Hello,

Our student robotics society runs robot boxing evenings, and we need a small two-legged fighting humanoid, radio-controlled from the ringside. We would order five a year. It should be a mid-priced machine: members pay for repairs themselves, but it has to last a season.

The league limits a fighter to 3 kg and to 460 mm standing height. Each foot must fit within 225 x 95 mm, so that robots balance by skill and not on big plates. The ring is dry painted plywood, indoors.

In a bout the robot must walk, duck by at least 50 mm on both feet, and stand on one foot to kick forward. It should turn its upper body at least 80° to either side and reach at least 180 mm from the shoulder. Each fist carries a striking bar of 0.2 kg, also with the arm straight out. It will be hit by robots of its own weight and will fall on its back many times an evening. A fall must not tear out plugs or leads.

It has to run on the packs we own: three-cell lithium polymer, 11.1 V, 1,300 mAh, 25 C, 70 to 76 mm long, 23 mm thick and 35 mm high, with an XT60 main plug and a four-pin balance plug. One pack should last 15 minutes. We change packs between bouts without tools and charge them outside the robot. The referee needs one switch on the robot's back that cuts every drive.

Members do the repairs with hand tools, so a bent or broken piece should be replaceable by itself. It should also look like a fighter, because people pay to watch.

Regards,
Equipment officer, student robotics society

---

**What a bout asks of the joints**

1. *Loads.* I budget 2.5 kg without the bars: 0.58 kg a leg, 0.37 pelvis, 0.49 torso with pack, 0.24 an arm. On one foot, the standing hip's roll axis carries the body 47.5 mm to its side and the other leg 95 mm away: 9.81 × (1.34 × 0.0475 + 0.58 × 0.095) = 1.16 N m. A landing at 1.5 g puts 37 N on a foot and at least 1.7 N m on that axis. For a blow I assume 50 N on the chest.

**Level soles without an ankle pitch motor**

2. *Two parallelograms in each leg.* A leg with hip, knee and ankle pitch motors needs the ankle to hold the robot on its toes. At the 3 kg limit, with the toe 75 mm ahead, that is 3 × 9.81 × 0.075 = 2.2 N m, against 0.8 N m rated for a 72 g servo. In a parallelogram leg the links take this moment as push and pull, and the sole stays parallel to the pelvis. It also saves one servo a leg. The price is no ankle pitch; I leave out hip yaw too.

3. *Staggered pivots.* The rear hip pivot lies 48 mm behind the front one and 23.5 mm lower. With the thigh 65° forward the links are then 48 cos 65° + 23.5 sin 65° = 42 mm apart. Level pivots would leave 20 mm and double the link forces. The ankle's pivots are staggered the other way.

4. *Links of 92 mm.* Both links at 65° lower the body by 2 × 92 × (1 − cos 65°) = 106 mm. Longer links would cost torque in proportion.

5. *Knee springs.* On one foot with the thigh at 45°, about 2 kg rides on the link: 2 × 9.81 × 0.092 × sin 45° = 1.28 N m, too much for 0.8. A torsion spring on each rear knee rod gives 6.5 N mm a degree and is slack 35° behind plumb, so it returns 6.5 × 80 = 520 N mm. The servo holds 0.76 N m.

**Fifteen drives in three sizes**

6. All are bought bus servos with driver and position sensor inside. I rate them at about a third of stall.

| Axis | Needs, N m | Rated / peak |
|---|---|---|
| Hip roll | 1.16; landing 1.7 or more | 1.35 / 2.8 |
| Thigh, shank | 0.76 on one foot | 0.8 / 2.5 |
| Ankle roll | 24.5 N × 21 mm = 0.51 at the inner sole edge, 1.0 at the outer | 0.8 / 2.5 |
| Waist | no weight, only acceleration | 0.8 / 2.5 |
| Shoulder pitch | bar 0.2 × 9.81 × 0.245 = 0.48, arm about 0.2 | 0.5 / 1.5 |
| Shoulder roll | bar 0.41, plus the arm | 0.5 / 1.5 |
| Elbow | bar 0.29, plus the hand | 0.5 / 1.5 |

The leg servo would be overloaded at the hip roll, so that axis gets an 82 g unit with its current limited.

**Joints that survive being hit**

7. *Every leg axis is held at both ends.* The hip roll servo sits behind the hip. A steel stud in front runs in a bearing in the 2.5 mm V plate. The ankle roll is built the same way, with its servo at the heel.

8. *Passive pivots.* Flanged ball bearings, 4 × 8 × 3 mm, sit in the 2 mm rails and run on hexagonal studs screwed into cross rods. They float 0.4 mm, so small differences in frame width don't bind a link.

9. *Waist.* A torso whose hub stood on the horn alone would put a blow of 50 N × 72 mm = 3.6 N m into the servo. With the turned hub in a 25 × 37 × 7 mm bearing, the bearing should take most of it; the share that its tilting play leaves to the servo's shaft is still to be worked out. The servo hangs from the hub. Four sleeves sliding in the deck take its torque.

10. *Feet.* Soles are 62 mm wide and lie 10 mm outboard of the roll axis. A tongue behind the heel and two skids on the rear plate meet the floor first in a backward fall. The skids stand 18 mm beyond the hip plugs.

**Pack, stop switch and moving leads**

11. The pack stands across the torso, inside the metal frame, in a 78 mm pocket with a foam cushion. It lies ahead of the waist and offsets the boards behind.

12. All servos stalled draw 7 × 1.4 + 6 × 1.5 + 2 × 1.6 = 22 A. A rocker for that current is large, so a 3 A rocker works a transistor on the power board. Nine branches of at most two servos keep each plug within 3 A.

13. Leads to legs and waist hang in loops of 115 mm for the waist's turn. Each arm lead has a 160 mm loop outboard of the side wall. Twelve ties take the pull off the plugs, and a grommet lines the deck.

**Making five a year**

No piece justifies a mould or die.

- Bent brackets: 2 mm aluminium 5052-H32, laser-cut and folded. It takes an inside radius of one thickness.
- Flat rails, knee plates, soles and V plate: 6061-T6. Rails are reamed in a jig, because unequal links would bind.
- Waist hub and rods: turned 6061-T6. Pivot studs: turned 7075-T6. Waist seat: milled 6061-T6.
- Armour, back cover, tray and spring bushes: PA12 printed from powder, with hollows left open so that powder falls out.
- Springs: coiled wire. Grip pads: cut rubber sheet.
- Bought: servos, idlers, bearings, screws, switch and connectors.

**Assembly and repair**

1. Address and centre the servos; press in the bearings.
2. Build each knee on its servo, with rods, bushes and springs.
3. Build hip brackets and ankle frames; roll studs go in first.
4. Hang outer rails, then webs with the springs held back, then inner rails. Check for binding.
5. Build the feet and screw them on.
6. Build the pelvis. Tighten the waist sleeves, then the horn screws, and the seat and chin screws last, so that nothing strains the shaft. Hang the legs, and screw the rear plate to the deck and the hip roll servos.
7. Add torso frame, tray, shoulders and arms.
8. Fit boards, head and back cover; tie the leads.
9. Fit pack and chest; store the zero offsets.

To change a pack, pull both plugs, press two latches, draw the chest forward and open the strap.

**Check against the brief**

- Height 460 mm: met, 417 with straight legs.
- Mass 3 kg: estimated at 2.2 to 2.5 kg, and 0.4 kg more with both bars; to be weighed.
- Foot 225 × 95 mm: met, 203 × 84 over tongue and guards.
- Duck 50 mm: met, 106 at the range's end.
- Walk, one foot, kick: to be tested, as is the rubber pads' grip on painted plywood. Without hip yaw the robot can turn round only by letting a foot slip. Without the bars, and leaving the springs' play aside, static loads at hip roll, thigh and shank are within rating for thighs up to 45° and shanks up to 38°. Both bars add 0.4 × 9.81 × 0.0475 = 0.19 N m at the hip roll, which brings it to its rating of 1.35, and the links must then stay within about 30° of plumb. The kicking thigh works against its spring and also comes close to 0.8 N m.
- Turn 80°: met, 90°.
- Reach 180 mm: met, 210.
- Bar 0.2 kg, arm straight: missed as a lasting load. The shoulder pitch needs about 0.7 N m, and the shoulder roll about 0.5 with the arm's own weight, against a rated 0.5, so it may be held for seconds only. Before release, both shoulder axes of each arm need the legs' servo, rated 0.8 N m, in wider brackets and a deeper torso frame that keeps it off the pack's tray, and the bar needs its clamp, which is still to be designed: the brief gives only the bar's weight, so the society must first state its shape and size. The mass and the shoulder pitch's load must then be added up again with the clamps, as the four servos alone bring the robot to as much as 2.97 kg with both bars, and the hip roll to 1.38 N m on one foot, just past its rating, which calls for a stronger servo there or lighter pieces above it. None of these changes is in the model yet: it still has the shoulder servos rated 0.5 N m, with their narrower brackets and the shallower torso frame, and no bar clamp.
- Pack fit: met on size; a 76 mm pack squeezes the 8 mm cushion to 2 mm, which is to be tested.
- Pack change without tools: met, as plugs, latches and strap open by hand.
- 15 minutes: allows a mean of 0.8 × 1.3 / 0.25 = 4.2 A, with a fifth left in the pack; to be tested.
- Stop switch: met while its transistor works, as that feeds all nine branches. One that fails shorted would leave the drives live, so the power board still needs a second in series. The robot sags when the switch is pressed, as there are no brakes.
- Blows, falls and a season's use: to be tested.
- Repair piece by piece: met for the frames, which are screwed together; pressed bearings and press nuts need a vice or a press, so spares must come with them fitted.
- Radio control: the main board carries the radio; the handset is a separate unit and not part of this design. It is still to be chosen, and the link tried from the ringside.
- Looks: faceted armour and a crested helmet; to be judged at the ring.
- Price: not costed; quotes for five are needed before release.

Weak spots still open: the spring's play can cost 0.06 N m, which takes the thigh just past its rating at 45° and the shank at 38°, so the controller's limits on one foot must drop to 42° and 35°. Lifting a foot from a wide stance briefly overloads the hip roll, by estimate to 1.6 N m; the gait must keep the stance narrower. Weight right over the sole's outer edge asks 1.0 N m of the ankle roll, which is rated at 0.8; with both bars, the controller must hold the weight within 0.8 / (2.9 × 9.81) = 28 mm of the axis. Travel is limited in software only, and with one leg plumb and both soles level, the feet can meet from 5° of inward roll of the other; a tilted foot meets its neighbour sooner. The controller must be proved to prevent this, as fixed stops at the hips would also bar the inward roll that standing on one foot needs.

design.py (build123d, millimetres) builds the pieces and their assembly, and ends with product, the parts list, where each made piece names the folder of its shop programs. Its other words: bodies: what moves as one, the first standing still; joins: how the copies of a body hold; joints: a tree, each at 0 in the pose drawn; flexible: thin and springy; loops: pins that close a linkage; springs: their two ends; cables: drawn only; order: each copy with the way it comes from, and how far; show: about six seconds of the product at work; yearly: how many are made in a year; spec: the ratings, loads, sizes and flows of such a product; drives: what moves each axis; tools: tool points with their payload; balances: it walks, flies, swims or balances. Part 1 of 4:

FILE: design.py
"""Fighting humanoid with parallelogram legs: fifteen bus servos in frames of bent sheet, under printed armour."""
import math
from typing import NamedTuple

from build123d import *


# Stock and holes
SHEET = 2  # brackets; the inside bend radius is one thickness
THIN = 1.5  # printed covers
RAIL, PLATE = 2, 2.5  # the legs' rails, and the V plate
WALL = 2  # printed shells
BEND = 2 * SHEET  # outside radius of a bracket's bend
M2, M2_CLEAR, M2_SINK = 2, 2.2, 4.6
M2_5, M2_5_CLEAR, M3, M3_CLEAR, M4 = 2.5, 2.7, 3, 3.2, 4
TAPPING_CLEAR, TAPPING_PILOT = 2.4, 1.7  # for 2.2 mm thread-forming screws
LEAD_IN, MOUTH = 0.3, 0.2  # chamfers; the smaller one at seats that are only 2 long
FORK_PLAY = 0.4  # every bent fork is this much wider inside than the servo that goes into it

# Bus servos
HORN_D, HORN_CIRCLE, HORN_HIGH, HORN_GAP = 22, 16, 5, 0.2  # standard horn face: 4 x M2 on a 16 mm circle
HORN_THICK = HORN_HIGH - HORN_GAP
HORN_EYE = 7  # hole in a bracket over the horn's centre screw
HORN_SLOT = HORN_D / 2 + 0.5  # a bracket clears the horn by this radius
SERVO_FLANGE = 4  # the flanges hold M2 nuts
SERVO_SEAM, SERVO_EDGE = 9, 0.5  # its three shells meet this far under each face; the chamfer of case and horn leads it into a fork
PANEL_END, TAIL_HOLE = 32, 36
SHAFT_D, STUB_D = 6, 8
SOCKET_X, SOCKET_Y, SOCKET_SUNK = 5, 22, 3.5  # two three-pin sockets in the back
PLUG_L, PLUG_W, PLUG_H, PLUG_GRIP = 10, 4, 8, 0.04


class Case(NamedTuple):
    """A servo's catalogue sizes, about its output axis z, with its tail toward -y."""
    head: float  # its two ends, from the axis
    tail: float
    body: float  # half width of the body
    half: float  # half width over the flanges
    face: float  # the mounting faces, from the middle plane
    panel: float  # half width of the raised middle of both faces
    crown: float  # top of that panel, from the middle plane
    row: float  # two rows of M2 holes
    holes: tuple
    tail_row: float  # two more in the tail
    high: float = HORN_HIGH  # the horn's face, from the mounting face

    @property
    def horn(self):
        return self.face + self.high

    @property
    def slot(self):
        return self.panel + 0.5

    @property
    def tail_holes(self):
        return [(-self.tail_row, -TAIL_HOLE), (self.tail_row, -TAIL_HOLE)]

    def rows(self, *along):
        return [(x, -self.holes[k]) for k in along for x in (-self.row, self.row)]


LEG = Case(head=12, tail=39, body=13, half=18, face=18, panel=11, crown=20, row=15, holes=(10, 18, 26, 34), tail_row=8.5)  # 51 x 36 x 36
ARM = Case(head=11.5, tail=38.5, body=12, half=16, face=16, panel=10, crown=19, row=13.5, holes=(6.5, 14.5, 22.5, 30.5), tail_row=8)
# The hip roll holds the body on one foot, and takes the 4.1 N m servo: a plain case with four M2.5 holes in its back
ROLL = Case(head=11.25, tail=35.25, body=14.25, half=14.25, face=17, panel=0, crown=17, row=11, holes=(-8, 32), tail_row=0, high=2)  # 46.5 x 28.5 x 34
ROLL_HORN_D, ROLL_HORN_THICK, ROLL_THREAD = 20.5, 4, 5

# Pivots: flanged ball bearing 4 x 8 x 3 on a shouldered stud
BEARING_BORE, BEARING_D, BEARING_W, BEARING_FLANGE, BEARING_RIM, INNER_RING_D = 4, 8, 3, 9.2, 0.6, 5.2
BEARING_SEAT = 7.99  # reamed, N7
PIVOT_GAP = 3  # from a frame to its rail
STUD_SEAT, STUD_D = 4, 3.98  # a reamed hole in the frame; spigot and journal slip into it and into the bearing
STUD_STEP, STUD_STEP_D = 0.5, 5  # the step touches the inner ring only
STUD_JOURNAL = BEARING_W + FORK_PLAY  # the bearing floats on its journal, and so takes up the frame's width
STUD_RELIEF = 1.1
STUD_THREAD, STUD_DRILLED = 4.7, 5.4  # for the screw that keeps the rail on


class Stud(NamedTuple):
    """A pivot stud's sizes, from the face on which its hexagon bears."""
    flats: float
    collar: float  # up to the journal
    spigot: float  # down to the thread's relief
    neck: float  # diameter of that relief
    thread: float
    tail: float

    @property
    def top(self):
        return self.collar + STUD_JOURNAL


SIDE_STUD = Stud(flats=5.5, collar=2.3, spigot=3.5, neck=2.3, thread=M3, tail=9.6)  # its spigot goes through the frame and into the rod; 0.4 N m
ROLL_STUD = Stud(flats=7, collar=2.8, spigot=1.7, neck=3, thread=M4, tail=7)  # of steel, with a flange nut behind the frame; 1.5 N m
NUT_FLATS, NUT_HIGH, NUT_FLANGE_D, NUT_EDGE = 7, 4.6, 10, 0.8  # M4 flange nut
ROD_D, ROD_THREAD, ROD_DRILLED, ROD_PILOT = 5, 9, 12, 2  # tapped ends, bored for the studs' spigots
ROD_FLATS, ROD_COLLAR, ROD_FACE_D, ROD_ROOT = 6, 3, 6.3, 1  # each end keeps the bar's hexagon, which bears on the frame and takes a spanner
CLINCH_SHANK = 4.2  # M3 press nuts

# Leads, their ties and the grommet
BUS_LEAD, PACK_LEAD, BALANCE_LEAD, SWITCH_LEAD = 2.8, 3, 2.4, 1  # a bus lead is three twisted cores of 1.3 mm
TIE_W, TIE_T, TIE_HEAD = 2.5, 1, (4.5, 3.3, 4.3)
TIE_STRUT, FORK_STRUT = 6, 5  # widths of the struts that take a tie
TRIM_T, TRIM_LEG, TRIM_L = 0.8, 2.5, 38  # edge trim on the torso's side walls
GROMMET_HOLE, GROMMET_BORE, GROMMET_D, GROMMET_LIP, GROMMET_Y = 16, 12, 21, 2, 41.5

# Legs; points are (back, up) from the driven pivot
LINK = 92
FRAME_HALF = LEG.face + SHEET
CHEEK_HALF = FRAME_HALF + FORK_PLAY / 2  # the bent frames of hip and ankle
SPAN = 2 * (CHEEK_HALF - SHEET) - 0.1  # their rods and backs fill them, so that no stud has to draw a cheek in
RAIL_FACE = LEG.horn + RAIL
RAIL_R, RAIL_LEAN, RAIL_TAPER = 11.5, 2, 16  # a driven rail leans forward of its pivot line
STAY_HALF, STAY_TAPER, EYE_R = 7, 14, 5.4
WEB_AT, STAY_WEB_AT, WEB_PITCH = 48.5, 50.5, 13
WEB_HALF, WEB_DEPTH, WEB_BAR, WEB_WINDOW = 19, 12, 3.5, 15
FLANGE_HOLE = 8  # screws of a channel, from its outer face
THIGH_STAY = (48, -23.5)
SHANK_STAY = (51, 23)
KNEE_TOP = (3, 58)
KNEE_STAY = (KNEE_TOP[0] + THIGH_STAY[0], KNEE_TOP[1] + THIGH_STAY[1])
KNEE_TILT = 35
THIGH_RANGE, SHANK_RANGE = (-25, 65), (-65, 25)  # degrees forward of plumb
HIP_RANGE = (-15, 45)  # degrees outward
HIP_FRONT, HIP_BACK, HIP_HALF = 19.5, 54.5, 19.5
HIP_TIE = 40.7  # behind the thigh servo
ANKLE_FRONT, ANKLE_BACK, ANKLE_HALF, ANKLE_SCREW = 10.5, 63, 15, 11
KNEE_TIE, KNEE_STRUT, ANKLE_TIE, ANKLE_STRUT = (26, 39.9), 27.4, (36, 2.1), -15.2  # ties, and the slopes of their struts
ANKLE_IN, ANKLE_HEIGHT = 5, 35  # the roll axis lies inboard of the leg's middle

# Knee springs: a torsion spring on each rear knee rod straightens its stay, by 6.5 N mm a degree and 0.65 N m in a full crouch
SPRING_WIRE, SPRING_D, SPRING_PITCH, SPRING_TURNS = 1.8, 14, 1.85, 6  # mean diameter; whole turns
SPRING_SHORT, SPRING_LONG = 10, 28  # its legs: one behind the other rod, one behind the stay's web
SPRING_START, SPRING_FREE = 14, THIGH_RANGE[0] - 10  # its first turn, from the knee's middle; it would be slack 10 degrees past the range
BUSH_D, BUSH_FLANGE_D, BUSH_FLANGE, BUSH_PLAY = 11, 14, 1.2, 0.3  # it carries the coil; the flanges of a knee's two bushes meet in the middle

# Foot, about the floor point under the middle of its upright's front face
FOOT_OUT = 10  # the sole lies outboard of the roll axis
FOOT_AHEAD = ANKLE_FRONT + PIVOT_GAP + PLATE
PAD, PAD_RIM = 1, 6
SOLE_TOP, SOLE_HALF, HEEL, TOE = PAD + SHEET, 31, 126, 66
SPUR_HALF, SPUR = 14, 137  # a tongue behind the heel keeps the ankle's lead off the floor in a fall
TOE_TOP, TOE_SKIRT = 19, 0.5
INSTEP_HALF, INSTEP_DEPTH, UPRIGHT_R = 28, 22, 14
TOE_SCREWS = [(-20, -13), (0, -13), (20, -13)]
GUARD_IN, GUARD_FLANGE = 35, 3
GUARD_SCREWS = [(27, 12), (27, 42)]
HEEL_SERVO = FOOT_AHEAD + ANKLE_BACK + LEG.horn
HEEL_HALF, HEEL_TOP, HEEL_AHEAD = 30, ANKLE_HEIGHT - LEG.slot, 14
TOE_WINDOW_Y, TOE_WINDOW, HEEL_WINDOW = -37, (34, 34), (32, 18)
ARCH_POCKETS, ARCH_POCKET, ARCH_DEEP = [(-12, 40), (12, 40)], (20, 92, 7), 1.2  # milled into the underside
HEEL_SCREWS = [(x, y) for x in (-22, 22) for y in (-8, 8)]

# Pelvis, about the waist axis at the height of the hip roll axes
HIP_X, THIGH_Y = 47.5, -32.5
V_BACK = THIGH_Y - HIP_FRONT - PIVOT_GAP
V_TIP = 7
V_SCREWS = [(x, z) for x in (-6, 6) for z in (2, 17)]
GROIN_SCREW = (0, -22.5)  # below the servos, where a driver reaches it from behind
HOOK_Z, HOOK_W, HOOK_T, HOOK_DROP = 7, 5, 3, 2.5  # the groin guard hangs on this hook
HIP_SERVO_Y = THIGH_Y + HIP_BACK + ROLL.horn  # the roll servos lie behind the hips, tails inward
REAR_Y = HIP_SERVO_Y + ROLL.face
REAR_HALF, REAR_POST, REAR_SCREWS = 20, 3 * BUS_LEAD, [(x, 25.5) for x in (-14, 0, 14)]
REAR_END, REAR_EDGE = HIP_X + 12, 14.5
SKID_X, SKID_W, SKID_HIGH = 42, 18, 23  # the robot falls on these two flanges, behind every plug and lead
DECK, DECK_HALF, DECK_NOSE, DECK_FOOT = 36, 32, 11, -26
WAIST_SPACER = 10
WAIST_SERVO_Z = DECK - SHEET - WAIST_SPACER - LEG.face
SLEEVE_D, SLEEVE_HOLE = 5, 5.1  # four sleeves on the waist servo slide in the deck and take its torque; each is bored 0.7 over its screw
CHIN_SCREWS = [(-7, -22), (7, -22)]  # they hold the bracket under the waist servo
WAIST_FLOAT = 0.6  # up and down, in the slots of the chin screws
POST_D, POST_L = 6, 10
POST_CIRCLE = 54
WAIST_BORE, WAIST_D, WAIST_W, WAIST_INNER = 25, 37, 7, 28.8  # ball bearing 6805
WAIST_SEAT = 36.98  # bored, N7
SEAT_HOLE = 3.8  # the seat finds the horn's axis before it is screwed down
SEAT_Z, SEAT_FLOOR, SEAT_D, SEAT_LIP, SEAT_EAR = DECK + POST_L, 2, 43, 34, 4.5
HUB_Z = WAIST_SERVO_Z + LEG.horn
HUB_SHOULDER = SEAT_Z + SEAT_FLOOR + WAIST_W - HUB_Z
HUB_STEP, HUB_FLANGE, HUB_FLANGE_D, HUB_STEP_D = 0.5, 3, 38, 28
HUB_H = HUB_SHOULDER + HUB_STEP + HUB_FLANGE
HUB_STEM, HUB_BORE, HUB_FLOOR, HUB_CIRCLE, HUB_PRESS = 24.8, 21, 2, 31, 0.01
HUB_PILOT_D, HUB_PILOT = HORN_D + 0.1, 1.5  # a skirt centres the hub on the horn

# Torso, about the waist axis at the underside of its floor
TORSO_Z = HUB_Z + HUB_H
TORSO_HALF, TORSO_FRONT, TORSO_REAR, TORSO_TOP = 65, -46.5, 20, 46
SHOULDER_Y, SHOULDER_Z = -3, 43
SHOULDER_SERVO_X = TORSO_HALF - SHEET - ARM.face
SHOULDER_HOLES = ARM.rows(1, 3)
SHOULDER_ROD, SHOULDER_ROD_L = (-22, 42.4), 2 * (TORSO_HALF - SHEET)  # it ties the two sides together, and the chest latches on it
SHEATH_D, SHEATH_BORE, SHEATH_L = 6, 5.1, 80  # insulating sleeving keeps that rod's metal off the pack
BACK_HALF, BACK_TOP = 42, 46  # rear wall
SIDE_HOLE = (-25, 13)
CHEST_PLAY, CHEST_LEAD_IN = 0.4, 1.5  # the chest slides in between floor, side walls and neck bracket
CHEST_SLITS = [(19.5, -18.2, 41, 3.5), (30.5, -29.5, 25, 5), (60, -12.4, 38, 4), (60, -18.8, 31, 5)]  # in breastplate and wings, and their lengths
CHEST_FOOT, CHEST_FOOT_X, CHEST_FOOT_W, CHEST_TONGUE = 3, 55, 9, 10  # on two feet and two tongues
LATCH_X, LATCH_W, LATCH_T, LATCH_HOOK, LATCH_PLAY = 50, 12, 2.4, 2, 0.2  # two arms hook behind the shoulder rod; the thumbs press them down
LATCH_AT = (SHOULDER_ROD[0] - TORSO_FRONT, SHOULDER_ROD[1] - ROD_D / 2)  # in the chest: where the arms' top face touches the rod
NECK_HALF, NECK_TOP, NECK_FRONT, NECK_WINDOW = 23, 55.5, -55, 24
NECK_SCREWS = [(-16, 52.3), (16, 52.3)]
HEAD_Y, HEAD_SCREWS = -32, [(0, -7), (0, 6)]
PACK_L, PACK_T, PACK_H, PACK_AT = 72, 23, 35, (3, -33)  # three-cell pack, on edge across the frame and wholly inside it
POCKET_L = 78  # for packs of 70 to 76 mm; it is open in front and above, for their swelling
CUSHION_W, CUSHION_H, CUSHION_T = 18, 12, 8  # foam at the pack's end, squeezed by a quarter
TRAY_FLOOR, TRAY_RIM, TRAY_EAR, TRAY_SCREWS = 1.5, 15, 3, [(-44.5, -38), (44.5, -38)]
TRAY_POST_HALF, TRAY_POST_TOP = 20, 27.2  # the strap goes round the pack and this post
STRAP_W, STRAP_T = 10, 1  # it lies on the tray's rim
BOARD_L, BOARD_W, BOARD_T, BOARD_Z, BOARD_R = 77, 38, 1.6, 25, 2
BOARD_HOLES = [(x, y) for x in (-35, 35) for y in (-15.5, 15.5)]
STANDOFF_L, STANDOFF_STUD, STANDOFF_THREAD = 10, 4, 5
POWER_Y = TORSO_REAR + STANDOFF_L
MAIN_Y = POWER_Y + BOARD_T + STANDOFF_L
COVER_HALF, COVER_BACK, COVER_TOP, COVER_CORNER = 53, 56, 49, 5
SILL_TIE_Y, SILL_STRUT = 50, 5 * BUS_LEAD  # a tie under the cover takes the pull off the board's plugs
FIN_X, FIN_Y, FIN_Z = 71, 48, 38  # a tie on each of the cover's fins holds an arm's lead outboard of the side wall
GUARD_RIB, GUARD_RIB_L, GUARD_RIB_GAP = 5, 22, 14  # two ribs keep blows and the floor off the switch
SWITCH_X, NOTCH_W, NOTCH_L = -26, 13, 20  # the switch reaches through a notch in the main board
SOCKET_WALL, SOCKET_DEEP = 1, 6.5  # bus sockets on the boards
EDGE_SOCKETS, EDGE_MOUTH = {"left hip": -25, "left knee": -12.5, "waist": 0, "right knee": 12.5, "right hip": 25}, -16
ARM_U = 25  # the arms' sockets, in the power board's top edge
END_MOUTH, END_V, SWITCH_PLUG_L = 38, 6.5, 5  # in its ends: the shoulders' below, the switch's and the main board's above
SIDE_MOUTH, SIDE_V = 34, 6  # the main board's own socket
PORT_AT = (22, -11)  # the programming header
XT60_W, XT60_T, XT60_SOCKET, XT60_NOSE, XT60_GRIP, XT60_PITCH = 15.5, 8.2, 18.2, 7.5, 8, 7.2  # XT60 battery connector
XT60_PINS, XT60_PIN_HOLE = 16.3, 2.7  # its pins, behind the mouth
INLET = (-4, 24.5)  # its mouth on the power board, just above the cover's roof
BALANCE_W, BALANCE_T, BALANCE_H, BALANCE_AT = 12.5, 4, 8, (24, 47)  # the pack's XH balance plug, and its clip on that roof

# Rocker switch
SWITCH_L = 15  # rim length, in front of the panel
SWITCH_W = 10.5  # rim width
SWITCH_RIM = 1.5  # rim thickness
SWITCH_CUT_L = 13.5  # cut-out length
SWITCH_CUT_W = 8.5  # cut-out width
SWITCH_PANEL_MIN = 0.8  # thinnest panel
SWITCH_PANEL_MAX = 2  # thickest panel
SWITCH_DEPTH = 10.5  # body depth behind the panel's front, without the tabs
SWITCH_TILT = 11  # tilt of the rocker to either side
SWITCH_TAB_W = 2.8  # width of the push-on tabs
SWITCH_TAB_L = 6  # length of the tabs
SWITCH_TABS = [[0, 0], [5, 0]]  # tabs' places, x and y

# Arms
FORK_HALF = ARM.horn + SHEET + FORK_PLAY / 2  # one cheek lies on the horn; the idler slides out on its stub to the other
SHOULDER_X = SHOULDER_SERVO_X + ARM.horn
ARM_OUT, ARM_DROP, FORK_R, FORK_BASE = 32, 35, 13, 13  # roll axis from the pitch horn
SHELL_HALF, SHELL_RIB, RIB_HALF, GUSSET = 32, 3, 18.5, 2.5
SHELL_SCREWS = [(-13, 8.5), (13, 8.5)]
FORK_TIE, FORK_SLOPE = (11.2, -19.6), -60
ELBOW_AHEAD, ELBOW_DROP = 16, 64.5
ELBOW_HALF = ARM.face + SHEET + FORK_PLAY / 2
ELBOW_BASE = ARM.tail + SHEET  # top of the elbow bracket's base, under the roll axis
HAND_AHEAD, HAND_DROP, HAND_HALF, WRIST_R = 40, 29, 14, 11.5
FOREARM_HOLE = (-22, -31.5)
GAUNTLET_HALF, FINGER = 19.5, 77
BLADE = [(-15, 0), (14, 0), (10.5, -73), (5, -105), (-8, -105)]  # outer face, seen from above

# Stance, in degrees; side is -1 for the robot's right and 1 for its left
SIDES = {-1: "right", 1: "left"}
HIP_ROLL = {-1: 6, 1: 10}
SHANK = {-1: 1, 1: 2}
RIGHT_THIGH = 14
ARM_PITCH = {-1: 18, 1: -7}
ARM_ROLL = {-1: 21, 1: 28}
ELBOW = {-1: 88, 1: 117}


def sin(degrees):
    return math.sin(math.radians(degrees))


def cos(degrees):
    return math.cos(math.radians(degrees))


def wrapped(*circles):
    """The face inside a band laid anticlockwise round circles (x, y, r); r is negative in a hollow, and left out at a sharp corner."""
    circles = [(Vector(c[0], c[1]), c[2] if len(c) > 2 else 0) for c in circles]
    runs = []
    for (a, ra), (b, rb) in zip(circles, circles[1:] + circles[:1]):
        way = (b - a).normalized().rotate(Axis.Z, math.degrees(math.asin((ra - rb) / (b - a).length)))
        out = Vector(way.Y, -way.X)
        runs.append((a + out * ra, b + out * rb, way, rb))
    edges = []
    for (start, end, way, r), following in zip(runs, runs[1:] + runs[:1]):
        if (end - start).length > 1e-6:
            edges.append(Edge.make_line(start, end))
        if r:
            edges.append(Edge.make_tangent_arc(end, way, following[0]))
    return Face(Wire(edges))


def outline(*corners, r=0):
    """The face inside corners (x, y), each rounded by r, or by its own third number."""
    if sum(a[0] * b[1] - a[1] * b[0] for a, b in zip(corners, corners[1:] + corners[:1])) < 0:
        corners = corners[::-1]
    circles = []
    for before, corner, after in zip(corners[-1:] + corners[:-1], corners, corners[1:] + corners[:1]):
        at, radius = Vector(*corner[:2]), corner[2] if len(corner) > 2 else r
        back, on = (Vector(*before[:2]) - at).normalized(), (Vector(*after[:2]) - at).normalized()
        centre = at + (back + on).normalized() * (radius / sin(back.get_angle(on) / 2))
        circles.append((centre.X, centre.Y, math.copysign(radius, on.cross(back).Z)))
    return wrapped(*circles)


def both_sides(*half):
    """Corners on the +x side, followed by their mirror images."""
    return [*half, *((-c[0], *c[1:]) for c in reversed(half) if c[0])]


def folded(*path, t=SHEET):
    """The section of a bent strip: path runs along one face, and the metal lies to its left."""
    points = [Vector(*p) for p in path]
    ways = [(b - a).normalized() for a, b in zip(points, points[1:])]
    near, far = [], []
    for point, before, after in zip(points, ways[:1] + ways, ways + ways[-1:]):
        turn, across = before.cross(after).Z, Vector(0, 0, 1).cross(before + after) * (t / (1 + before.dot(after)))
        radii = (0, 0) if abs(turn) < 1e-9 else (2 * t, t) if turn > 0 else (t, 2 * t)
        near.append((point.X, point.Y, radii[0]))
        far.append((point.X + across.X, point.Y + across.Y, radii[1]))
    return outline(*near, *reversed(far))


def channel(half, depth, t=SHEET):
    """A U with its outer face on y = 0 and its legs toward +y."""
    return folded((-half, depth), (-half, 0), (half, 0), (half, depth), t=t)


def faceted(plane, *rows, r=0, ruled=True):
    """A solid that runs from row to row, straight or in one curve; a row is its distance along the plane's normal, then its corners."""
    return Solid.make_loft([plane.offset(at) * outline(*corners, r=r).outer_wire() for at, *corners in rows], ruled=ruled)


def ring(d, count=4, turn=0, centre=(0, 0)):
    return [(centre[0] + d / 2 * cos(turn + 360 * k / count), centre[1] + d / 2 * sin(turn + 360 * k / count)) for k in range(count)]


def lying(points, turn, centre=(0, 0)):
    """Points about a servo's axis, with the tail swung anticlockwise from straight down."""
    return [(centre[0] + x * cos(turn) - y * sin(turn), centre[1] + x * sin(turn) + y * cos(turn), *rest) for x, y, *rest in points]


def servo_slot(case, length, turn=0, centre=(0, 0)):
    """The opening for a servo's raised panel."""
    return wrapped(*lying([(0, 0, case.slot), (0.5 - case.slot, 0.5 - length, 0.5), (case.slot - 0.5, 0.5 - length, 0.5)], turn, centre))


HORN_HOLES = ring(HORN_CIRCLE)
CORNER_HOLES = LEG.rows(0, 3)
WEB_HOLES = (-WEB_PITCH, 0, WEB_PITCH)
POSTS = ring(POST_CIRCLE)
SEAT_HOLES = ring(POST_CIRCLE, turn=45)
SEAT_SIDE = POST_CIRCLE * cos(45) + 2 * SEAT_EAR
HUB_HOLES = ring(HUB_CIRCLE, turn=45)
HEEL_HOLES = [hole - FOOT_OUT for hole in LEG.holes]
WEB_EDGE = LINK - STAY_WEB_AT - WEB_HALF  # from a knee rod to its stay's web
WEB_BACK = {"thigh": FLANGE_HOLE, "shank": SHEET - FLANGE_HOLE}  # that web's rear face, behind the stay's pivots
FOREARM_SLOPE = math.degrees(math.atan2(HAND_DROP, HAND_AHEAD))
UP = (Align.CENTER, Align.CENTER, Align.MIN)
DOWN = (Align.CENTER, Align.CENTER, Align.MAX)


# Bought parts


def make_servo_case(size):
    flanges = Plane.XY.offset(size.face - SERVO_FLANGE), Plane.XY.offset(-size.face)
    first, seam = size.holes[0], size.face - SERVO_SEAM
    body = outline(*both_sides((size.body, 2 - TAIL_HOLE, 1), (size.body, size.head - 5, 2), (size.body - 5, size.head, 2)))
    with BuildPart() as case:
        extrude(body, amount=size.face, both=True)
        with BuildSketch(*flanges):
            add(outline(*both_sides((size.half - 2, -size.tail), (size.half, 2 - size.tail), (size.half, 3 - first), (size.body, 7 - first))))
        extrude(amount=SERVO_FLANGE)
        chamfer([edge for k in (0, -1) for edge in case.edges().group_by(Axis.Z)[k]], SERVO_EDGE)
        with BuildSketch():  # notches between the nut pockets
            with Locations(*[(x, -y - 4) for x in (-size.half, size.half) for y in size.holes[:3]]):
                Rectangle(2, 1.6)
        extrude(amount=size.face, both=True, mode=Mode.SUBTRACT)
        with BuildSketch(Plane.XY.offset(seam + 1), Plane.XY.offset(SERVO_FLANGE - size.face)):  # and ribs under them
            with Locations(*[(0, -y - 4) for y in size.holes[:3]]):
                Rectangle(2 * size.half - 3, 1.2)
        extrude(amount=SERVO_SEAM - SERVO_FLANGE - 1)
        with BuildSketch(Plane.XY.offset(seam), Plane.XY.offset(-seam)):  # seams
            add(body)
            add(offset(body, -0.4, mode=Mode.PRIVATE), mode=Mode.SUBTRACT)
        extrude(amount=0.25, both=True, mode=Mode.SUBTRACT)
        with BuildSketch():
            with Locations((0, -PANEL_END / 2)):
                RectangleRounded(2 * size.panel, PANEL_END, 1.5)
            Circle(HORN_D / 2 + 1.5, mode=Mode.SUBTRACT)
        extrude(amount=size.crown, both=True)
        with Locations((0, 0, -size.face)):
            Cylinder(STUB_D / 2, HORN_THICK - 1, align=DOWN)  # the idler runs on this stub
        with Locations((0, 0, size.face)):
            Cylinder(SHAFT_D / 2 + 0.025, SHAFT_D + HORN_GAP, align=DOWN, mode=Mode.SUBTRACT)
        with BuildSketch(*flanges):
            with Locations(*size.rows(0, 1, 2, 3), *size.tail_holes):
                Circle(M2 / 2)
        extrude(amount=SERVO_FLANGE, mode=Mode.SUBTRACT)
        with BuildSketch(Plane.XY.offset(-size.crown)):
            with Locations(Location((SOCKET_X, -SOCKET_Y)), Location((-SOCKET_X, -SOCKET_Y), 180)):
                add(plug_section())
        extrude(amount=size.crown - size.face + SOCKET_SUNK, mode=Mode.SUBTRACT)
    return case.part


def make_servo_output(size, d=HORN_D, thick=HORN_THICK):
    with BuildPart() as output:
        with Locations((0, 0, size.horn)):
            Cylinder(d / 2, thick, align=DOWN)
        chamfer(output.edges().sort_by(Axis.Z)[-1], SERVO_EDGE)
        with Locations((0, 0, size.horn - thick)):
            Cylinder(SHAFT_D / 2, SHAFT_D, align=DOWN)
        with BuildSketch(Plane.XY.offset(size.horn)):
            with Locations(*HORN_HOLES):
                Circle(M2 / 2)
        extrude(amount=-thick, mode=Mode.SUBTRACT)
        with BuildSketch(Plane.XY.offset(size.horn)):  # the sunk centre screw
            Circle(3)
            Circle(2.3, mode=Mode.SUBTRACT)
            RegularPolygon(1.15, 6)
        extrude(amount=-1.5, mode=Mode.SUBTRACT)
    return output.part


def make_hip_servo_case():
    body = outline(*both_sides((ROLL.half, -ROLL.tail), (ROLL.half, ROLL.head)), r=3)
    seam, well = ROLL.face - SERVO_SEAM, ROLL_HORN_THICK - ROLL.high + HORN_GAP
    with BuildPart() as case:
        extrude(body, amount=ROLL.face, both=True)
        chamfer([edge for k in (0, -1) for edge in case.edges().group_by(Axis.Z)[k]], SERVO_EDGE)
        with BuildSketch(Plane.XY.offset(seam), Plane.XY.offset(-seam)):  # seams
            add(body)
            add(offset(body, -0.4, mode=Mode.PRIVATE), mode=Mode.SUBTRACT)
        extrude(amount=0.25, both=True, mode=Mode.SUBTRACT)
        with Locations((0, 0, ROLL.face)):
            CounterBoreHole(SHAFT_D / 2 + 0.025, ROLL_HORN_D / 2 + HORN_GAP, well, well + SHAFT_D)
        with BuildSketch(Plane.XY.offset(-ROLL.face)):
            with Locations(*ROLL.rows(0, 1)):
                Circle(M2_5 / 2)
        extrude(amount=ROLL_THREAD, mode=Mode.SUBTRACT)
        with BuildSketch(Plane.XY.offset(-ROLL.face)):
            with Locations(Location((SOCKET_X, -SOCKET_Y)), Location((-SOCKET_X, -SOCKET_Y), 180)):
                add(plug_section())
        extrude(amount=SOCKET_SUNK, mode=Mode.SUBTRACT)
    return case.part


def make_idler(size):
    with BuildPart() as idler:
        with Locations((0, 0, -size.horn)):
            Cylinder(HORN_D / 2, HORN_THICK, align=UP)
        chamfer(idler.edges().sort_by(Axis.Z)[0], SERVO_EDGE)
        with BuildSketch(Plane.XY.offset(-size.horn)):
            Circle(STUB_D / 2 + 0.025)
            with Locations(*HORN_HOLES):
                Circle(M2 / 2)
        extrude(amount=HORN_THICK, mode=Mode.SUBTRACT)
    return idler.part


def plug_section(grip=0, length=PLUG_L):
    """Pins at 2.5 mm pitch, keyed by two cut corners."""
    x, y = (PLUG_W + grip) / 2, length / 2
    return outline((x, -y), (x, y), (1 - x, y), (-x, y - 1), (-x, 1 - y), (1 - x, -y))


def make_plug(length):
    with BuildPart() as plug:
        extrude(plug_section(PLUG_GRIP, length), amount=-PLUG_H)
    return plug.part


def make_pivot_inner_ring():
    with BuildPart() as inner:
        Cylinder(INNER_RING_D / 2, BEARING_W, align=UP)
        Hole(BEARING_BORE / 2)
    return inner.part


def make_pivot_outer_ring():
    bore, shield, r, flange = INNER_RING_D / 2 + 0.025, BEARING_D / 2 - 0.6, BEARING_D / 2, BEARING_FLANGE / 2
    plain = BEARING_W - BEARING_RIM
    with BuildPart() as outer:
        with BuildSketch(Plane.XZ):
            Polygon((bore, 0.2), (shield, 0.2), (shield, 0), (r, 0), (r, plain), (flange, plain), (flange, BEARING_W),
                    (shield, BEARING_W), (shield, BEARING_W - 0.2), (bore, BEARING_W - 0.2), align=None)
        revolve()
    return outer.part


def make_waist_inner_ring():
    with BuildPart() as inner:
        Cylinder(WAIST_INNER / 2, WAIST_W, align=UP)
        Hole(WAIST_BORE / 2)
    return inner.part


def make_waist_outer_ring():
    with BuildPart() as outer:
        Cylinder(WAIST_D / 2, WAIST_W, align=UP)
        Hole(WAIST_INNER / 2 + 0.025)
        with Locations((0, 0, 0), (0, 0, WAIST_W)):
            Cylinder(WAIST_D / 2 - 1.7, 0.6, mode=Mode.SUBTRACT)  # the shields lie below the ring's faces
    return outer.part


def make_sleeve(d, bore, length):
    with BuildPart() as sleeve:
        Cylinder(d / 2, length, align=UP)
        chamfer(sleeve.edges().filter_by(GeomType.CIRCLE), 0.2)
        Hole(bore / 2)
    return sleeve.part


def make_clinch_nut():
    with BuildPart() as nut:
        Cylinder(3.15, 1.5, align=UP)
        Cylinder(CLINCH_SHANK / 2, 0.9, align=DOWN)
        Hole(M3 / 2)
    return nut.part


def make_flange_nut():
    with BuildPart() as nut:
        with BuildSketch():
            RegularPolygon(NUT_FLATS / 2, 6, major_radius=False)
        extrude(amount=NUT_HIGH)
        Cylinder(NUT_FLANGE_D / 2, NUT_EDGE, align=UP)
        with Locations((0, 0, NUT_EDGE)):
            Cone(NUT_FLANGE_D / 2, NUT_FLATS / 2, NUT_EDGE, align=UP)
        Hole(M4 / 2)
    return nut.part


def make_edge_trim():
    """The sheet's edge lies at y = 0, and the sheet toward -y."""
    half = SHEET / 2
    with BuildPart() as trim:
        with BuildSketch():
            add(outline(*both_sides((half + TRIM_T, -TRIM_LEG, 0.3), (half + TRIM_T, TRIM_T, 1.2))))
            Rectangle(SHEET, TRIM_LEG, align=(Align.CENTER, Align.MAX), mode=Mode.SUBTRACT)
        extrude(amount=TRIM_L)
    return trim.part


def make_grommet():
    with BuildPart() as grommet:
        with Locations((0, 0, GROMMET_LIP / 2), (0, 0, -SHEET - GROMMET_LIP / 2)):
            Cylinder(GROMMET_D / 2, GROMMET_LIP)
        fillet(grommet.edges().filter_by(GeomType.CIRCLE), 0.8)
        Cylinder(GROMMET_HOLE / 2, SHEET, align=DOWN)
        Hole(GROMMET_BORE / 2)
    return grommet.part


def make_tie(width, back, front):
    """A cable tie round a strut and its leads, which run along z. It reaches from y = -back to y = front, and its head lies in front."""
    with BuildPart() as tie:
        with BuildSketch():
            with Locations((0, (front - back) / 2)):
                RectangleRounded(width + 2 * TIE_T, back + front + 2 * TIE_T, TIE_T)
                Rectangle(width, back + front, mode=Mode.SUBTRACT)
        extrude(amount=TIE_W / 2, both=True)
        with Locations((0, front + TIE_HEAD[1] / 2)):
            Box(*TIE_HEAD)
    return tie.part


def make_standoff():
    with BuildPart() as standoff:
        with BuildSketch():
            RegularPolygon(2, 6, major_radius=False)
        extrude(amount=STANDOFF_L)
        Cylinder(M2 / 2, STANDOFF_STUD, align=DOWN)
        with Locations((0, 0, STANDOFF_L)):
            Cylinder(M2 / 2, STANDOFF_THREAD, align=DOWN, mode=Mode.SUBTRACT)
    return standoff.part


def make_pan_screw(length, d=M2, head=4, high=1.6, point=0.25):
    with BuildPart() as screw:
        with BuildSketch(Plane.XZ):
            Polygon((0, -length), (d / 2 - min(point, 0.9), -length), (d / 2, point - length), (d / 2, 0), (head / 2, 0),
                    (head / 2, 0.7), (head / 2 - 0.8, high), (0, high), align=None)
        revolve()
        with BuildSketch(Plane.XY.offset(high)):
            Rectangle(2, 0.5)
            Rectangle(0.5, 2)
        extrude(amount=-0.8, mode=Mode.SUBTRACT)
    return screw.part


def make_pivot_screw(length):
    return make_pan_screw(length, d=M2_5, head=5, high=2.1, point=0.3)


def make_tapping_screw(length):
    return make_pan_screw(length, d=2.2, head=4.2, high=1.8, point=1.75)


def make_button_screw(length):
    with BuildPart() as screw:
        with BuildSketch(Plane.XZ):
            with BuildLine():
                Polyline((1.25, 1.65), (0, 1.65), (0, -length), (1.15, -length), (M3 / 2, 0.35 - length), (M3 / 2, 0), (2.85, 0), (2.85, 0.25))
                RadiusArc((1.25, 1.65), (2.85, 0.25), 3)
            make_face()
        revolve()
        with BuildSketch(Plane.XY.offset(1.65)):
            RegularPolygon(1, 6, major_radius=False)
        extrude(amount=-1.1, mode=Mode.SUBTRACT)
    return screw.part


def make_countersunk_screw(length):
    with BuildPart() as screw:
        with BuildSketch(Plane.XZ):
            Polygon((0, -length), (0.8, -length), (M2 / 2, 0.2 - length), (M2 / 2, -1.24), (2.24, 0), (0, 0), align=None)
        revolve()
        with BuildSketch():
            RegularPolygon(0.65, 6, major_radius=False)
        extrude(amount=-0.8, mode=Mode.SUBTRACT)
    return screw.part


def make_battery():
    with BuildPart() as pack:
        Box(PACK_L, PACK_T, PACK_H, align=UP)
        fillet(pack.edges().filter_by(Axis.X), 2)
    return pack.part


def make_strap():
    x, y = PACK_L / 2, PACK_T / 2
    corners = both_sides((x, -y), (x, y), (TRAY_POST_HALF, y + WALL))
    with BuildPart() as strap:
        with BuildSketch():
            add(wrapped(*[(*corner, STRAP_T) for corner in corners]))
            add(outline(*corners), mode=Mode.SUBTRACT)
        extrude(amount=STRAP_W / 2, both=True)
    return strap.part


def make_socket(length):
    """Its mouth is at z = 0 and faces -z, like those of the servos."""
    with BuildPart() as socket:
        Box(PLUG_W + 2 * SOCKET_WALL, length + 2 * SOCKET_WALL, SOCKET_DEEP, align=UP)
        extrude(plug_section(0, length), amount=SOCKET_DEEP - SOCKET_WALL, mode=Mode.SUBTRACT)
    return socket.part


def xt60_section(less=0):
    x, y = XT60_W / 2 - less, XT60_T / 2 - less
    return outline((x, -y), (x, y), (2.5 - x, y), (-x, y - 2.5), (-x, 2.5 - y), (2.5 - x, -y))


def make_battery_socket():
    with BuildPart() as socket:
        Box(XT60_W, XT60_T, XT60_SOCKET, align=DOWN)
        extrude(xt60_section(0.9), amount=-XT60_NOSE, mode=Mode.SUBTRACT)
    return socket.part


def make_battery_plug():
    with BuildPart() as plug:
        extrude(xt60_section(), amount=XT60_GRIP)
        extrude(xt60_section(0.9 - PLUG_GRIP / 2), amount=-XT60_NOSE)
    return plug.part


def make_balance_plug():
    with BuildPart() as plug:
        Box(BALANCE_W, BALANCE_T, BALANCE_H, align=UP)
        chamfer(plug.edges().group_by(Axis.Z)[0], LEAD_IN)
    return plug.part


def make_switch_housing():
    with BuildPart() as housing:
        with Locations((0, 0, SWITCH_RIM / 2)):
            Box(SWITCH_L, SWITCH_W, SWITCH_RIM)
        fillet(housing.edges().filter_by(Axis.Z), 1)
        chamfer(housing.faces().sort_by(Axis.Z)[-1].edges(), 0.5)
        with Locations((0, 0, -SWITCH_DEPTH / 2)):
            Box(SWITCH_CUT_L - 0.3, SWITCH_CUT_W - 0.3, SWITCH_DEPTH)
        with BuildSketch(Plane.XZ):  # snap wedges at both ends; their slopes take every panel thickness
            end = SWITCH_CUT_L / 2 - 0.2
            Polygon((end, -SWITCH_PANEL_MIN), (end + 0.75, -SWITCH_PANEL_MAX - 0.4), (end, -SWITCH_DEPTH * 0.65), align=None)
            mirror(about=Plane.YZ)
        extrude(amount=SWITCH_CUT_W * 0.22, both=True)
        with Locations((0, 0, -2.5 - SWITCH_L / 10)):  # well for the rocker
            Box(SWITCH_CUT_L - 2.3, SWITCH_CUT_W - 1.7, SWITCH_L, align=(Align.CENTER, Align.CENTER, Align.MIN), mode=Mode.SUBTRACT)
        with Locations(Location((0, 0, SWITCH_RIM / 2), (90, 0, 0))):
            Cylinder(0.65, SWITCH_CUT_W - 0.8, mode=Mode.SUBTRACT)  # the rocker's pivots snap in here
        with Locations(*[(x, y, -SWITCH_DEPTH - SWITCH_TAB_L / 2) for x, y in SWITCH_TABS]):
            Box(0.8, SWITCH_TAB_W, SWITCH_TAB_L)
        with Locations(*[Location((x, y, -SWITCH_DEPTH - SWITCH_TAB_L * 0.6), (0, 90, 0)) for x, y in SWITCH_TABS]):
            Cylinder(SWITCH_TAB_W / 7, 2, mode=Mode.SUBTRACT)
    return housing.part


def make_switch_rocker():
    r, slope = SWITCH_CUT_L / 2 - 1.3, math.tan(math.radians(SWITCH_TILT))
    top = SWITCH_RIM / 2 + 0.3  # height of the V's bottom above the pivot
    with BuildPart() as level:
        with BuildSketch(Plane.XZ):
            Circle(r)
            Polygon((0, top), (r, top + r * slope), (r, -2), (-r, -2), (-r, top + r * slope), align=None, mode=Mode.INTERSECT)
        extrude(amount=SWITCH_CUT_W / 2 - 1, both=True)
        with Locations(Location((0, 0, 0), (90, 0, 0))):
            Cylinder(0.6, SWITCH_CUT_W - 0.9)
        with BuildSketch(Plane(Location((0.55 * r, 0, top + 0.55 * r * slope), (0, -SWITCH_TILT, 0)))):
            Rectangle(r * 0.4, 0.6)  # I: on
        extrude(amount=-0.2, mode=Mode.SUBTRACT)
        with BuildSketch(Plane(Location((-0.55 * r, 0, top + 0.55 * r * slope), (0, SWITCH_TILT, 0)))):
            Circle(r * 0.2)  # O: off
            Circle(r * 0.2 - 0.5, mode=Mode.SUBTRACT)
        extrude(amount=-0.2, mode=Mode.SUBTRACT)
    with BuildPart() as rocker:  # drawn off, its O end pressed
        with Locations(Location((0, 0, SWITCH_RIM / 2), (0, -SWITCH_TILT, 0))):
            add(level.part)
    return rocker.part


# Legs


def mouths(piece, d=BEARING_SEAT):
    return piece.edges().filter_by(GeomType.CIRCLE).filter_by(lambda e: e.is_closed and abs(e.radius - d / 2) < 0.01)


def make_drive_rail():
    """Horn end at the origin, bearing eye at -y, front edge toward -x. It is turned over for the other side of a link."""
    hip, heel = lying([(-RAIL_R + 10, RAIL_TAPER - LINK, 10), (RAIL_R - 3, 5 - LINK, 3)], -RAIL_LEAN)
    with BuildPart() as rail:
        with BuildSketch():
            add(wrapped((0, 0, RAIL_R), hip, (0, -LINK, EYE_R), heel))
            Circle(HORN_EYE / 2, mode=Mode.SUBTRACT)
            with Locations(*HORN_HOLES, *lying([(0, -WEB_AT + k) for k in WEB_HOLES], -RAIL_LEAN)):
                Circle(M2_CLEAR / 2, mode=Mode.SUBTRACT)
            with Locations((0, -LINK)):
                Circle(BEARING_SEAT / 2, mode=Mode.SUBTRACT)
        extrude(amount=RAIL / 2, both=True)
        chamfer(mouths(rail), MOUTH)
    return rail.part


def make_stay_rail():
    flank = [(STAY_HALF - 10, y, 10) for y in (STAY_TAPER - LINK, -STAY_TAPER)]
    with BuildPart() as rail:
        with BuildSketch():
            add(wrapped((0, -LINK, EYE_R), *flank, (0, 0, EYE_R), *[(-x, y, r) for x, y, r in reversed(flank)]))
            with Locations(*[(0, -STAY_WEB_AT + k) for k in WEB_HOLES]):
                Circle(M2_CLEAR / 2, mode=Mode.SUBTRACT)
            with Locations((0, 0), (0, -LINK)):
                Circle(BEARING_SEAT / 2, mode=Mode.SUBTRACT)
        extrude(amount=RAIL / 2, both=True)
        chamfer(mouths(rail), MOUTH)
    return rail.part


def make_truss_web():
    x, z, brace = WEB_WINDOW, WEB_HALF - WEB_BAR, 2.5
    with BuildPart() as web:
        extrude(channel(LEG.horn, WEB_DEPTH), amount=WEB_HALF, both=True)
        with BuildSketch(Plane.XZ):
            add(outline((-x, z - brace), (-x, -z), (x - brace, -z), r=1))
            add(outline((brace - x, z), (x, brace - z), (x, z - 3), (x - 4, z - 3, 2), (x - 6, z), r=1))
        extrude(amount=-SHEET, mode=Mode.SUBTRACT)
        with BuildSketch(Plane.YZ):
            with Locations(*[(FLANGE_HOLE, k) for k in WEB_HOLES]):
                Circle(M2 / 2)
        extrude(amount=LEG.horn, both=True, mode=Mode.SUBTRACT)
    return web.part


def rod_ends(length):
    return Locations(Plane.XY.offset(length / 2), Plane(origin=(0, 0, -length / 2), z_dir=(0, 0, -1)))


def cross_rod(length, collar=ROD_COLLAR):
    """Hexagon bar, turned down between its ends; collar is the length of the hexagon at -z."""
    half, face, r, root = length / 2, ROD_FACE_D / 2, ROD_D / 2, ROD_ROOT
    with BuildPart() as rod:
        with BuildSketch():
            RegularPolygon(ROD_FLATS / 2, 6, major_radius=False)
        extrude(amount=half, both=True)
        with BuildSketch(Plane.XZ):
            add(outline((0, -half), (face, -half), (face + 1, 1 - half), (face + 1, collar - half), (r, collar - half, root),
                        (r, half - ROD_COLLAR, root), (face + 1, half - ROD_COLLAR), (face + 1, half - 1), (face, half), (0, half)))
        revolve(mode=Mode.INTERSECT)
        with rod_ends(length):
            CounterSinkHole(STUD_SEAT / 2, STUD_SEAT / 2 + MOUTH, ROD_PILOT, 90)
            Hole(M3 / 2, ROD_THREAD)
            Hole(1.25, ROD_DRILLED)
    return rod.part


def make_knee_rod():
    return cross_rod(2 * LEG.face)


def make_spring_rod():
    return cross_rod(2 * LEG.face, LEG.face)  # one half stays hexagonal, for the spring's bush


def make_frame_rod():
    return cross_rod(SPAN)


def make_spring_bush():
    # Its flange faces the knee's middle at z = 0, and its far end the knee plate
    with BuildPart() as bush:
        with Locations((0, 0, -BUSH_PLAY / 3)):
            Cylinder(BUSH_D / 2, LEG.face - BUSH_PLAY, align=DOWN)
            chamfer(bush.edges().sort_by(Axis.Z)[0], LEAD_IN)
            Cylinder(BUSH_FLANGE_D / 2, BUSH_FLANGE, align=DOWN)
        with BuildSketch():
            RegularPolygon((ROD_FLATS + BUSH_PLAY) / 2, 6, major_radius=False)
        extrude(amount=-LEG.face, mode=Mode.SUBTRACT)
    return bush.part


def spring_leg(back, along, r):
    """The slope, backward from the stay's line, of the tangent to a spring's coil that passes behind a round of radius r."""
    reach = (SPRING_D + SPRING_WIRE) / 2 + r
    return math.degrees(math.atan(back / along) + math.asin(reach / math.hypot(back, along)) * math.copysign(1, along))


ROD_PITCH = KNEE_STAY[1] - SHANK_STAY[1]
SHORT_SLOPE = spring_leg(0, -ROD_PITCH, ROD_D / 2)
LONG_SLOPE = {link: spring_leg(back, WEB_EDGE, 0) for link, back in WEB_BACK.items()}


def spring_turns(link):
    """As it sits, at the mean fold of the two legs."""
    return SPRING_TURNS + (LONG_SLOPE[link] + MEAN_FOLD[link] - SHORT_SLOPE) / 360


def spring_path(link):
    """The middle of the wire, left-handed along z, with x backward and y toward the stay's web."""
    coil = Edge.make_helix(SPRING_PITCH, SPRING_PITCH * spring_turns(link), SPRING_D / 2, lefthand=True).moved(Location((0, 0, -SPRING_START), 180 - SHORT_SLOPE))
    short, long = (Vector((coil % k).X, (coil % k).Y).normalized() * length for k, length in enumerate((SPRING_SHORT, SPRING_LONG)))
    return [Edge.make_line(coil @ 0 - short, coil @ 0), coil, Edge.make_line(coil @ 1, coil @ 1 + long)]


def knee_spring(link):
    path = spring_path(link)
    with BuildPart() as spring:
        with BuildSketch(Plane(path[0] @ 0, z_dir=path[0] % 0)):
            Circle(SPRING_WIRE / 2)
        sweep(path=Wire(path))
    return spring.part


def make_thigh_spring():
    return knee_spring("thigh")


def make_shank_spring():
    return knee_spring("shank")  # behind the knee servo


def turned_stud(size):
    # Its hexagon bears on a frame at z = 0
    r, step, neck, tail, under = STUD_D / 2, STUD_STEP_D / 2, size.neck / 2, size.thread / 2, -size.spigot - STUD_RELIEF
    with BuildPart() as stud:
        with BuildSketch(Plane.XZ):
            Polygon((0, -size.tail), (tail - LEAD_IN, -size.tail), (tail, LEAD_IN - size.tail), (tail, under), (neck, under), (neck, -size.spigot),
                    (r - MOUTH, -size.spigot), (r, MOUTH - size.spigot), (r, 0), (step, 0), (step, size.collar), (r, size.collar),
                    (r, size.top - LEAD_IN), (r - LEAD_IN, size.top), (0, size.top), align=None)
        revolve()
        with BuildSketch():
            RegularPolygon(size.flats / 2, 6, major_radius=False)
        extrude(amount=size.collar - STUD_STEP)
        with Locations((0, 0, size.top)):
            Hole(M2_5 / 2, STUD_THREAD)
            Hole(1.025, STUD_DRILLED)
    return stud.part


def make_pivot_stud():
    return turned_stud(SIDE_STUD)


def make_roll_stud():
    return turned_stud(ROLL_STUD)

def make_hip_bracket():
    y, z = THIGH_STAY
    with BuildPart() as bracket:
        with BuildSketch(Plane.XY.offset(-2 * HIP_HALF)):
            with Locations((0, -HIP_FRONT)):
                add(channel(CHEEK_HALF, HIP_FRONT + HIP_BACK))
        extrude(amount=4 * HIP_HALF)
        with BuildSketch(Plane.YZ):
            add(outline((-HIP_FRONT, HIP_HALF), (-HIP_FRONT, -HIP_HALF), (y - 10, -HIP_HALF, 3), (y - 3, z - 4.5, 4), (y + 4.5, z - 4.5, 4), (y + 4.5, HIP_HALF, 2)))
            add(servo_slot(LEG, 2 * HIP_BACK, 90), mode=Mode.SUBTRACT)
            with Locations((HIP_TIE, HIP_HALF)):  # notch for a tie
                RectangleRounded(TIE_W + 0.5, 2 * (HIP_HALF - LEG.slot - TIE_STRUT), 0.3, mode=Mode.SUBTRACT)
            with Locations(*lying(CORNER_HOLES, 90), *[(HIP_BACK - FLANGE_HOLE, k) for k in (-LEG.row, LEG.row)]):
                Circle(M2_CLEAR / 2, mode=Mode.SUBTRACT)
            with Locations(THIGH_STAY):
                Circle(STUD_SEAT / 2, mode=Mode.SUBTRACT)
        extrude(amount=CHEEK_HALF, both=True, mode=Mode.INTERSECT)
        with BuildSketch(Plane.XZ.offset(HIP_FRONT)):
            add(outline(*both_sides((15, HIP_HALF), (8, 12, 3))))
            mirror(about=Plane.XZ)
            Circle(STUD_SEAT / 2)
        extrude(amount=-SHEET, mode=Mode.SUBTRACT)
    return bracket.part


def horn_channel(half, screw, across, turn):
    """A channel that closes a leg frame behind, and takes a roll servo's horn."""
    with BuildPart() as back:
        extrude(channel(SPAN / 2, WEB_DEPTH), amount=half, both=True)
        fillet(back.edges().filter_by(Axis.X).group_by(Axis.Y)[-1], 2)
        with BuildSketch(Plane.XZ):
            with Locations((across, 0)):
                Circle(HORN_EYE / 2)
            with Locations(*ring(HORN_CIRCLE, turn=turn, centre=(across, 0))):
                Circle(M2_CLEAR / 2)
        extrude(amount=-SHEET, mode=Mode.SUBTRACT)
        with BuildSketch(Plane.YZ):
            with Locations((FLANGE_HOLE, -screw), (FLANGE_HOLE, screw)):
                Circle(M2 / 2)
        extrude(amount=SPAN / 2, both=True, mode=Mode.SUBTRACT)
    return back.part


def make_hip_back():
    return horn_channel(HIP_HALF - 1, LEG.row, 0, 0)


def make_ankle_back():
    return horn_channel(ANKLE_HALF, ANKLE_SCREW, ANKLE_IN, 45)


def make_knee_plate():
    turn = 180 - KNEE_TILT
    rear, front = lying([(-LEG.row, -LEG.holes[0], 3.3), (LEG.row, -LEG.holes[0], 3.3)], turn)
    mouth = lying([(LEG.slot, -6.7), (LEG.slot - 0.5, -PANEL_END, -0.5), (0.5 - LEG.slot, -PANEL_END, -0.5), (-LEG.slot, -6.7)], turn)
    with BuildPart() as plate:
        with BuildSketch():
            add(wrapped((*KNEE_TOP, 4.5), (front[0] - 0.5, front[1] + 1, 3.3), *mouth, rear, (*SHANK_STAY, 4.5), (*KNEE_STAY, 4.5)))
            add(outline((2.5, 53), (-3, 26.5), (3.5, 37.5), r=1), mode=Mode.SUBTRACT)
            add(outline((7.5, 55), (8.5, 41.5), (15, 37.5), (28.5, 44.5), r=1), mode=Mode.SUBTRACT)
            add(outline((21, 34), (36, 24), (45, 29), (45, 36), (35.5, 41.5), r=1), mode=Mode.SUBTRACT)
            add(outline((27, 6), (44, 22.5), (37, 19.5), r=0.8), mode=Mode.SUBTRACT)
            with Locations(*lying(LEG.rows(0, 1, 2, 3), turn)):
                Circle(M2_CLEAR / 2, mode=Mode.SUBTRACT)
            with Locations(KNEE_TOP, KNEE_STAY, SHANK_STAY):
                Circle(STUD_SEAT / 2, mode=Mode.SUBTRACT)
        extrude(amount=SHEET)
    return plate.part


def make_ankle_frame():
    y, z = SHANK_STAY
    with BuildPart() as frame:
        with BuildSketch(Plane.XY.offset(-2 * ANKLE_HALF)):
            with Locations((0, -ANKLE_FRONT)):
                add(channel(CHEEK_HALF, ANKLE_FRONT + ANKLE_BACK))
        extrude(amount=4 * ANKLE_HALF)
        with BuildSketch(Plane.YZ):
            add(outline((-ANKLE_FRONT, 11), (-ANKLE_FRONT, -13), (0, -13, 3), (ANKLE_BACK - 2, -ANKLE_HALF - 1, 2), (ANKLE_BACK - 2, 16, 3),
                        (y + 3, z + 6.5, 4.5), (10, 11, 4)))
            add(outline((22, 9), (44, 18), (44, 3), r=1.5), mode=Mode.SUBTRACT)
            add(outline((13, 5.3), (44, -3.1), (44, -10), (13, -8), r=1.5), mode=Mode.SUBTRACT)
            with Locations((0, 0), SHANK_STAY):
                Circle(STUD_SEAT / 2, mode=Mode.SUBTRACT)
            with Locations(*[(ANKLE_BACK - FLANGE_HOLE, k) for k in (-ANKLE_SCREW, ANKLE_SCREW)]):
                Circle(M2_CLEAR / 2, mode=Mode.SUBTRACT)
        extrude(amount=CHEEK_HALF, both=True, mode=Mode.INTERSECT)
        with BuildSketch(Plane.XZ.offset(ANKLE_FRONT)):
            with Locations((-ANKLE_IN, 0), (ANKLE_IN, 0)):  # one seat for each leg
                Circle(STUD_SEAT / 2)
        extrude(amount=-SHEET, mode=Mode.SUBTRACT)
    return frame.part


# Feet


def sole_outline(play=0):
    return outline(*both_sides((22 + play, 7 - TOE - play, 3), (SOLE_HALF + play, -14, 10), (SOLE_HALF + play, HEEL + play, 3)))


def sole_plate():
    with BuildPart() as sole:
        with BuildSketch():
            add(sole_outline())
            add(outline(*both_sides((SPUR_HALF + 4, HEEL - 1, 0), (SPUR_HALF, SPUR, 3))))
            for y, width, length in [(TOE_WINDOW_Y, *TOE_WINDOW), (HEEL_SERVO, *HEEL_WINDOW)]:
                with Locations((0, y)):
                    RectangleRounded(width, length, 3, mode=Mode.SUBTRACT)
        extrude(amount=SHEET)
        with Locations(Plane(origin=(0, 0, 0), x_dir=(-1, 0, 0), z_dir=(0, 0, -1))):
            with Locations(*TOE_SCREWS, *[(x, HEEL_SERVO + y) for x, y in HEEL_SCREWS]):
                CounterSinkHole(M2_CLEAR / 2, M2_SINK / 2, counter_sink_angle=90)
        with Locations(*both_sides(*GUARD_SCREWS)):
            Hole(M2 / 2)
    return sole.part


def make_sole():
    with BuildPart() as sole:
        add(sole_plate())
        with BuildSketch():
            with Locations(*ARCH_POCKETS):
                RectangleRounded(*ARCH_POCKET)
        extrude(amount=ARCH_DEEP, mode=Mode.SUBTRACT)
    return sole.part


def make_grip_pad():
    with BuildPart() as pad:  # a rim, which leaves the sole's screws open
        with BuildSketch():
            add(sole_outline())
            add(sole_outline(-PAD_RIM), mode=Mode.SUBTRACT)
        extrude(amount=PAD)
    return pad.part


def make_heel_mount():
    with BuildPart() as mount:
        with BuildSketch(Plane.YZ):
            add(folded((-HEEL_AHEAD, 0), (FRAME_HALF, 0), (FRAME_HALF, HEEL_TOP - SOLE_TOP)))
        extrude(amount=HEEL_HALF, both=True)
        fillet(mount.edges().filter_by(Axis.Y).group_by(Axis.Z)[-1], 3)
        fillet(mount.edges().filter_by(Axis.Z).group_by(Axis.Y)[0], 3)
        with BuildSketch(Plane.XZ):  # one row of holes serves either foot
            with Locations(*both_sides(*[(x, ANKLE_HEIGHT - LEG.row - SOLE_TOP) for x in HEEL_HOLES])):
                Circle(M2_CLEAR / 2)
        extrude(amount=-FRAME_HALF, mode=Mode.SUBTRACT)
        with BuildSketch():
            with Locations(*HEEL_SCREWS):
                Circle(M2 / 2)
            RectangleRounded(*HEEL_WINDOW, 3)
        extrude(amount=SHEET, mode=Mode.SUBTRACT)
    return mount.part


def make_left_upright():
    """Carries the front of the ankle roll axis, and lies on the toe cap."""
    axis, knee = (-FOOT_OUT, ANKLE_HEIGHT), TOE_TOP + BEND
    inner, outer = -FOOT_OUT - 7, -FOOT_OUT + 17
    with BuildPart() as upright:
        with BuildSketch(Plane.YZ.offset(inner)):
            add(folded((-BEND, TOE_TOP), (SHEET, TOE_TOP), (SHEET, knee + 0.5)))
        extrude(amount=outer - inner)
        with BuildSketch(Plane.XZ):
            add(wrapped((inner, knee + 0.5), (outer, knee + 0.5), (*axis, UPRIGHT_R - 1.5)))
        extrude(amount=-SHEET)
        with BuildSketch(Plane.XY.offset(TOE_TOP)):
            add(outline(*both_sides((INSTEP_HALF, -INSTEP_DEPTH, 1.5), (INSTEP_HALF, -10, 2), (INSTEP_HALF - 3, -BEND + 0.5, 2))))
            with Locations(*TOE_SCREWS):
                Circle(M2 / 2, mode=Mode.SUBTRACT)
        extrude(amount=SHEET)
        with BuildSketch(Plane.XZ):
            with Locations(axis):
                Circle(BEARING_SEAT / 2)
            with Locations(*ring(HORN_CIRCLE, centre=axis)):
                Circle(M2_CLEAR / 2)
        extrude(amount=-SHEET, mode=Mode.SUBTRACT)
        chamfer(mouths(upright).sort_by(Axis.Y)[0], LEAD_IN)
    return upright.part


def make_right_upright():
    with BuildPart() as upright:
        mirror(make_left_upright(), Plane.YZ)
    return upright.part


def make_toe_cap():
    with BuildPart() as cap:
        add(faceted(Plane.XY,
                    (TOE_SKIRT, *both_sides((23, -TOE), (27, 4 - TOE), (34.5, -15), (34.5, -5))),
                    (9, *both_sides((22, 4.5 - TOE), (26, 8 - TOE), (32.5, -15), (32.5, -3))),
                    (TOE_TOP, *both_sides((25, -25), (29, -23), (29.5, -15), (29.5, 0))), r=0.6))
        add(faceted(Plane.XY,
                    (0, *both_sides((20.5, 9 - TOE), (29.5, -15), (29.5, -7))),
                    (SOLE_TOP, *both_sides((20.5, 9 - TOE), (29.5, -15), (29.5, -7))),
                    (8, *both_sides((23.5, 6.5 - TOE), (31, -15), (31, -5))),
                    (TOE_TOP - THIN, *both_sides((27, -24.5), (28.2, -15), (28.2, -2))), r=1.5), mode=Mode.SUBTRACT)
        with Locations(*TOE_SCREWS):  # pillars between sole and upright
            Cylinder(3.5, TOE_TOP - 1, align=UP)
            Hole(M2_CLEAR / 2 + 0.1)
        extrude(sole_outline(0.3), amount=SOLE_TOP, mode=Mode.SUBTRACT)
    return cap.part
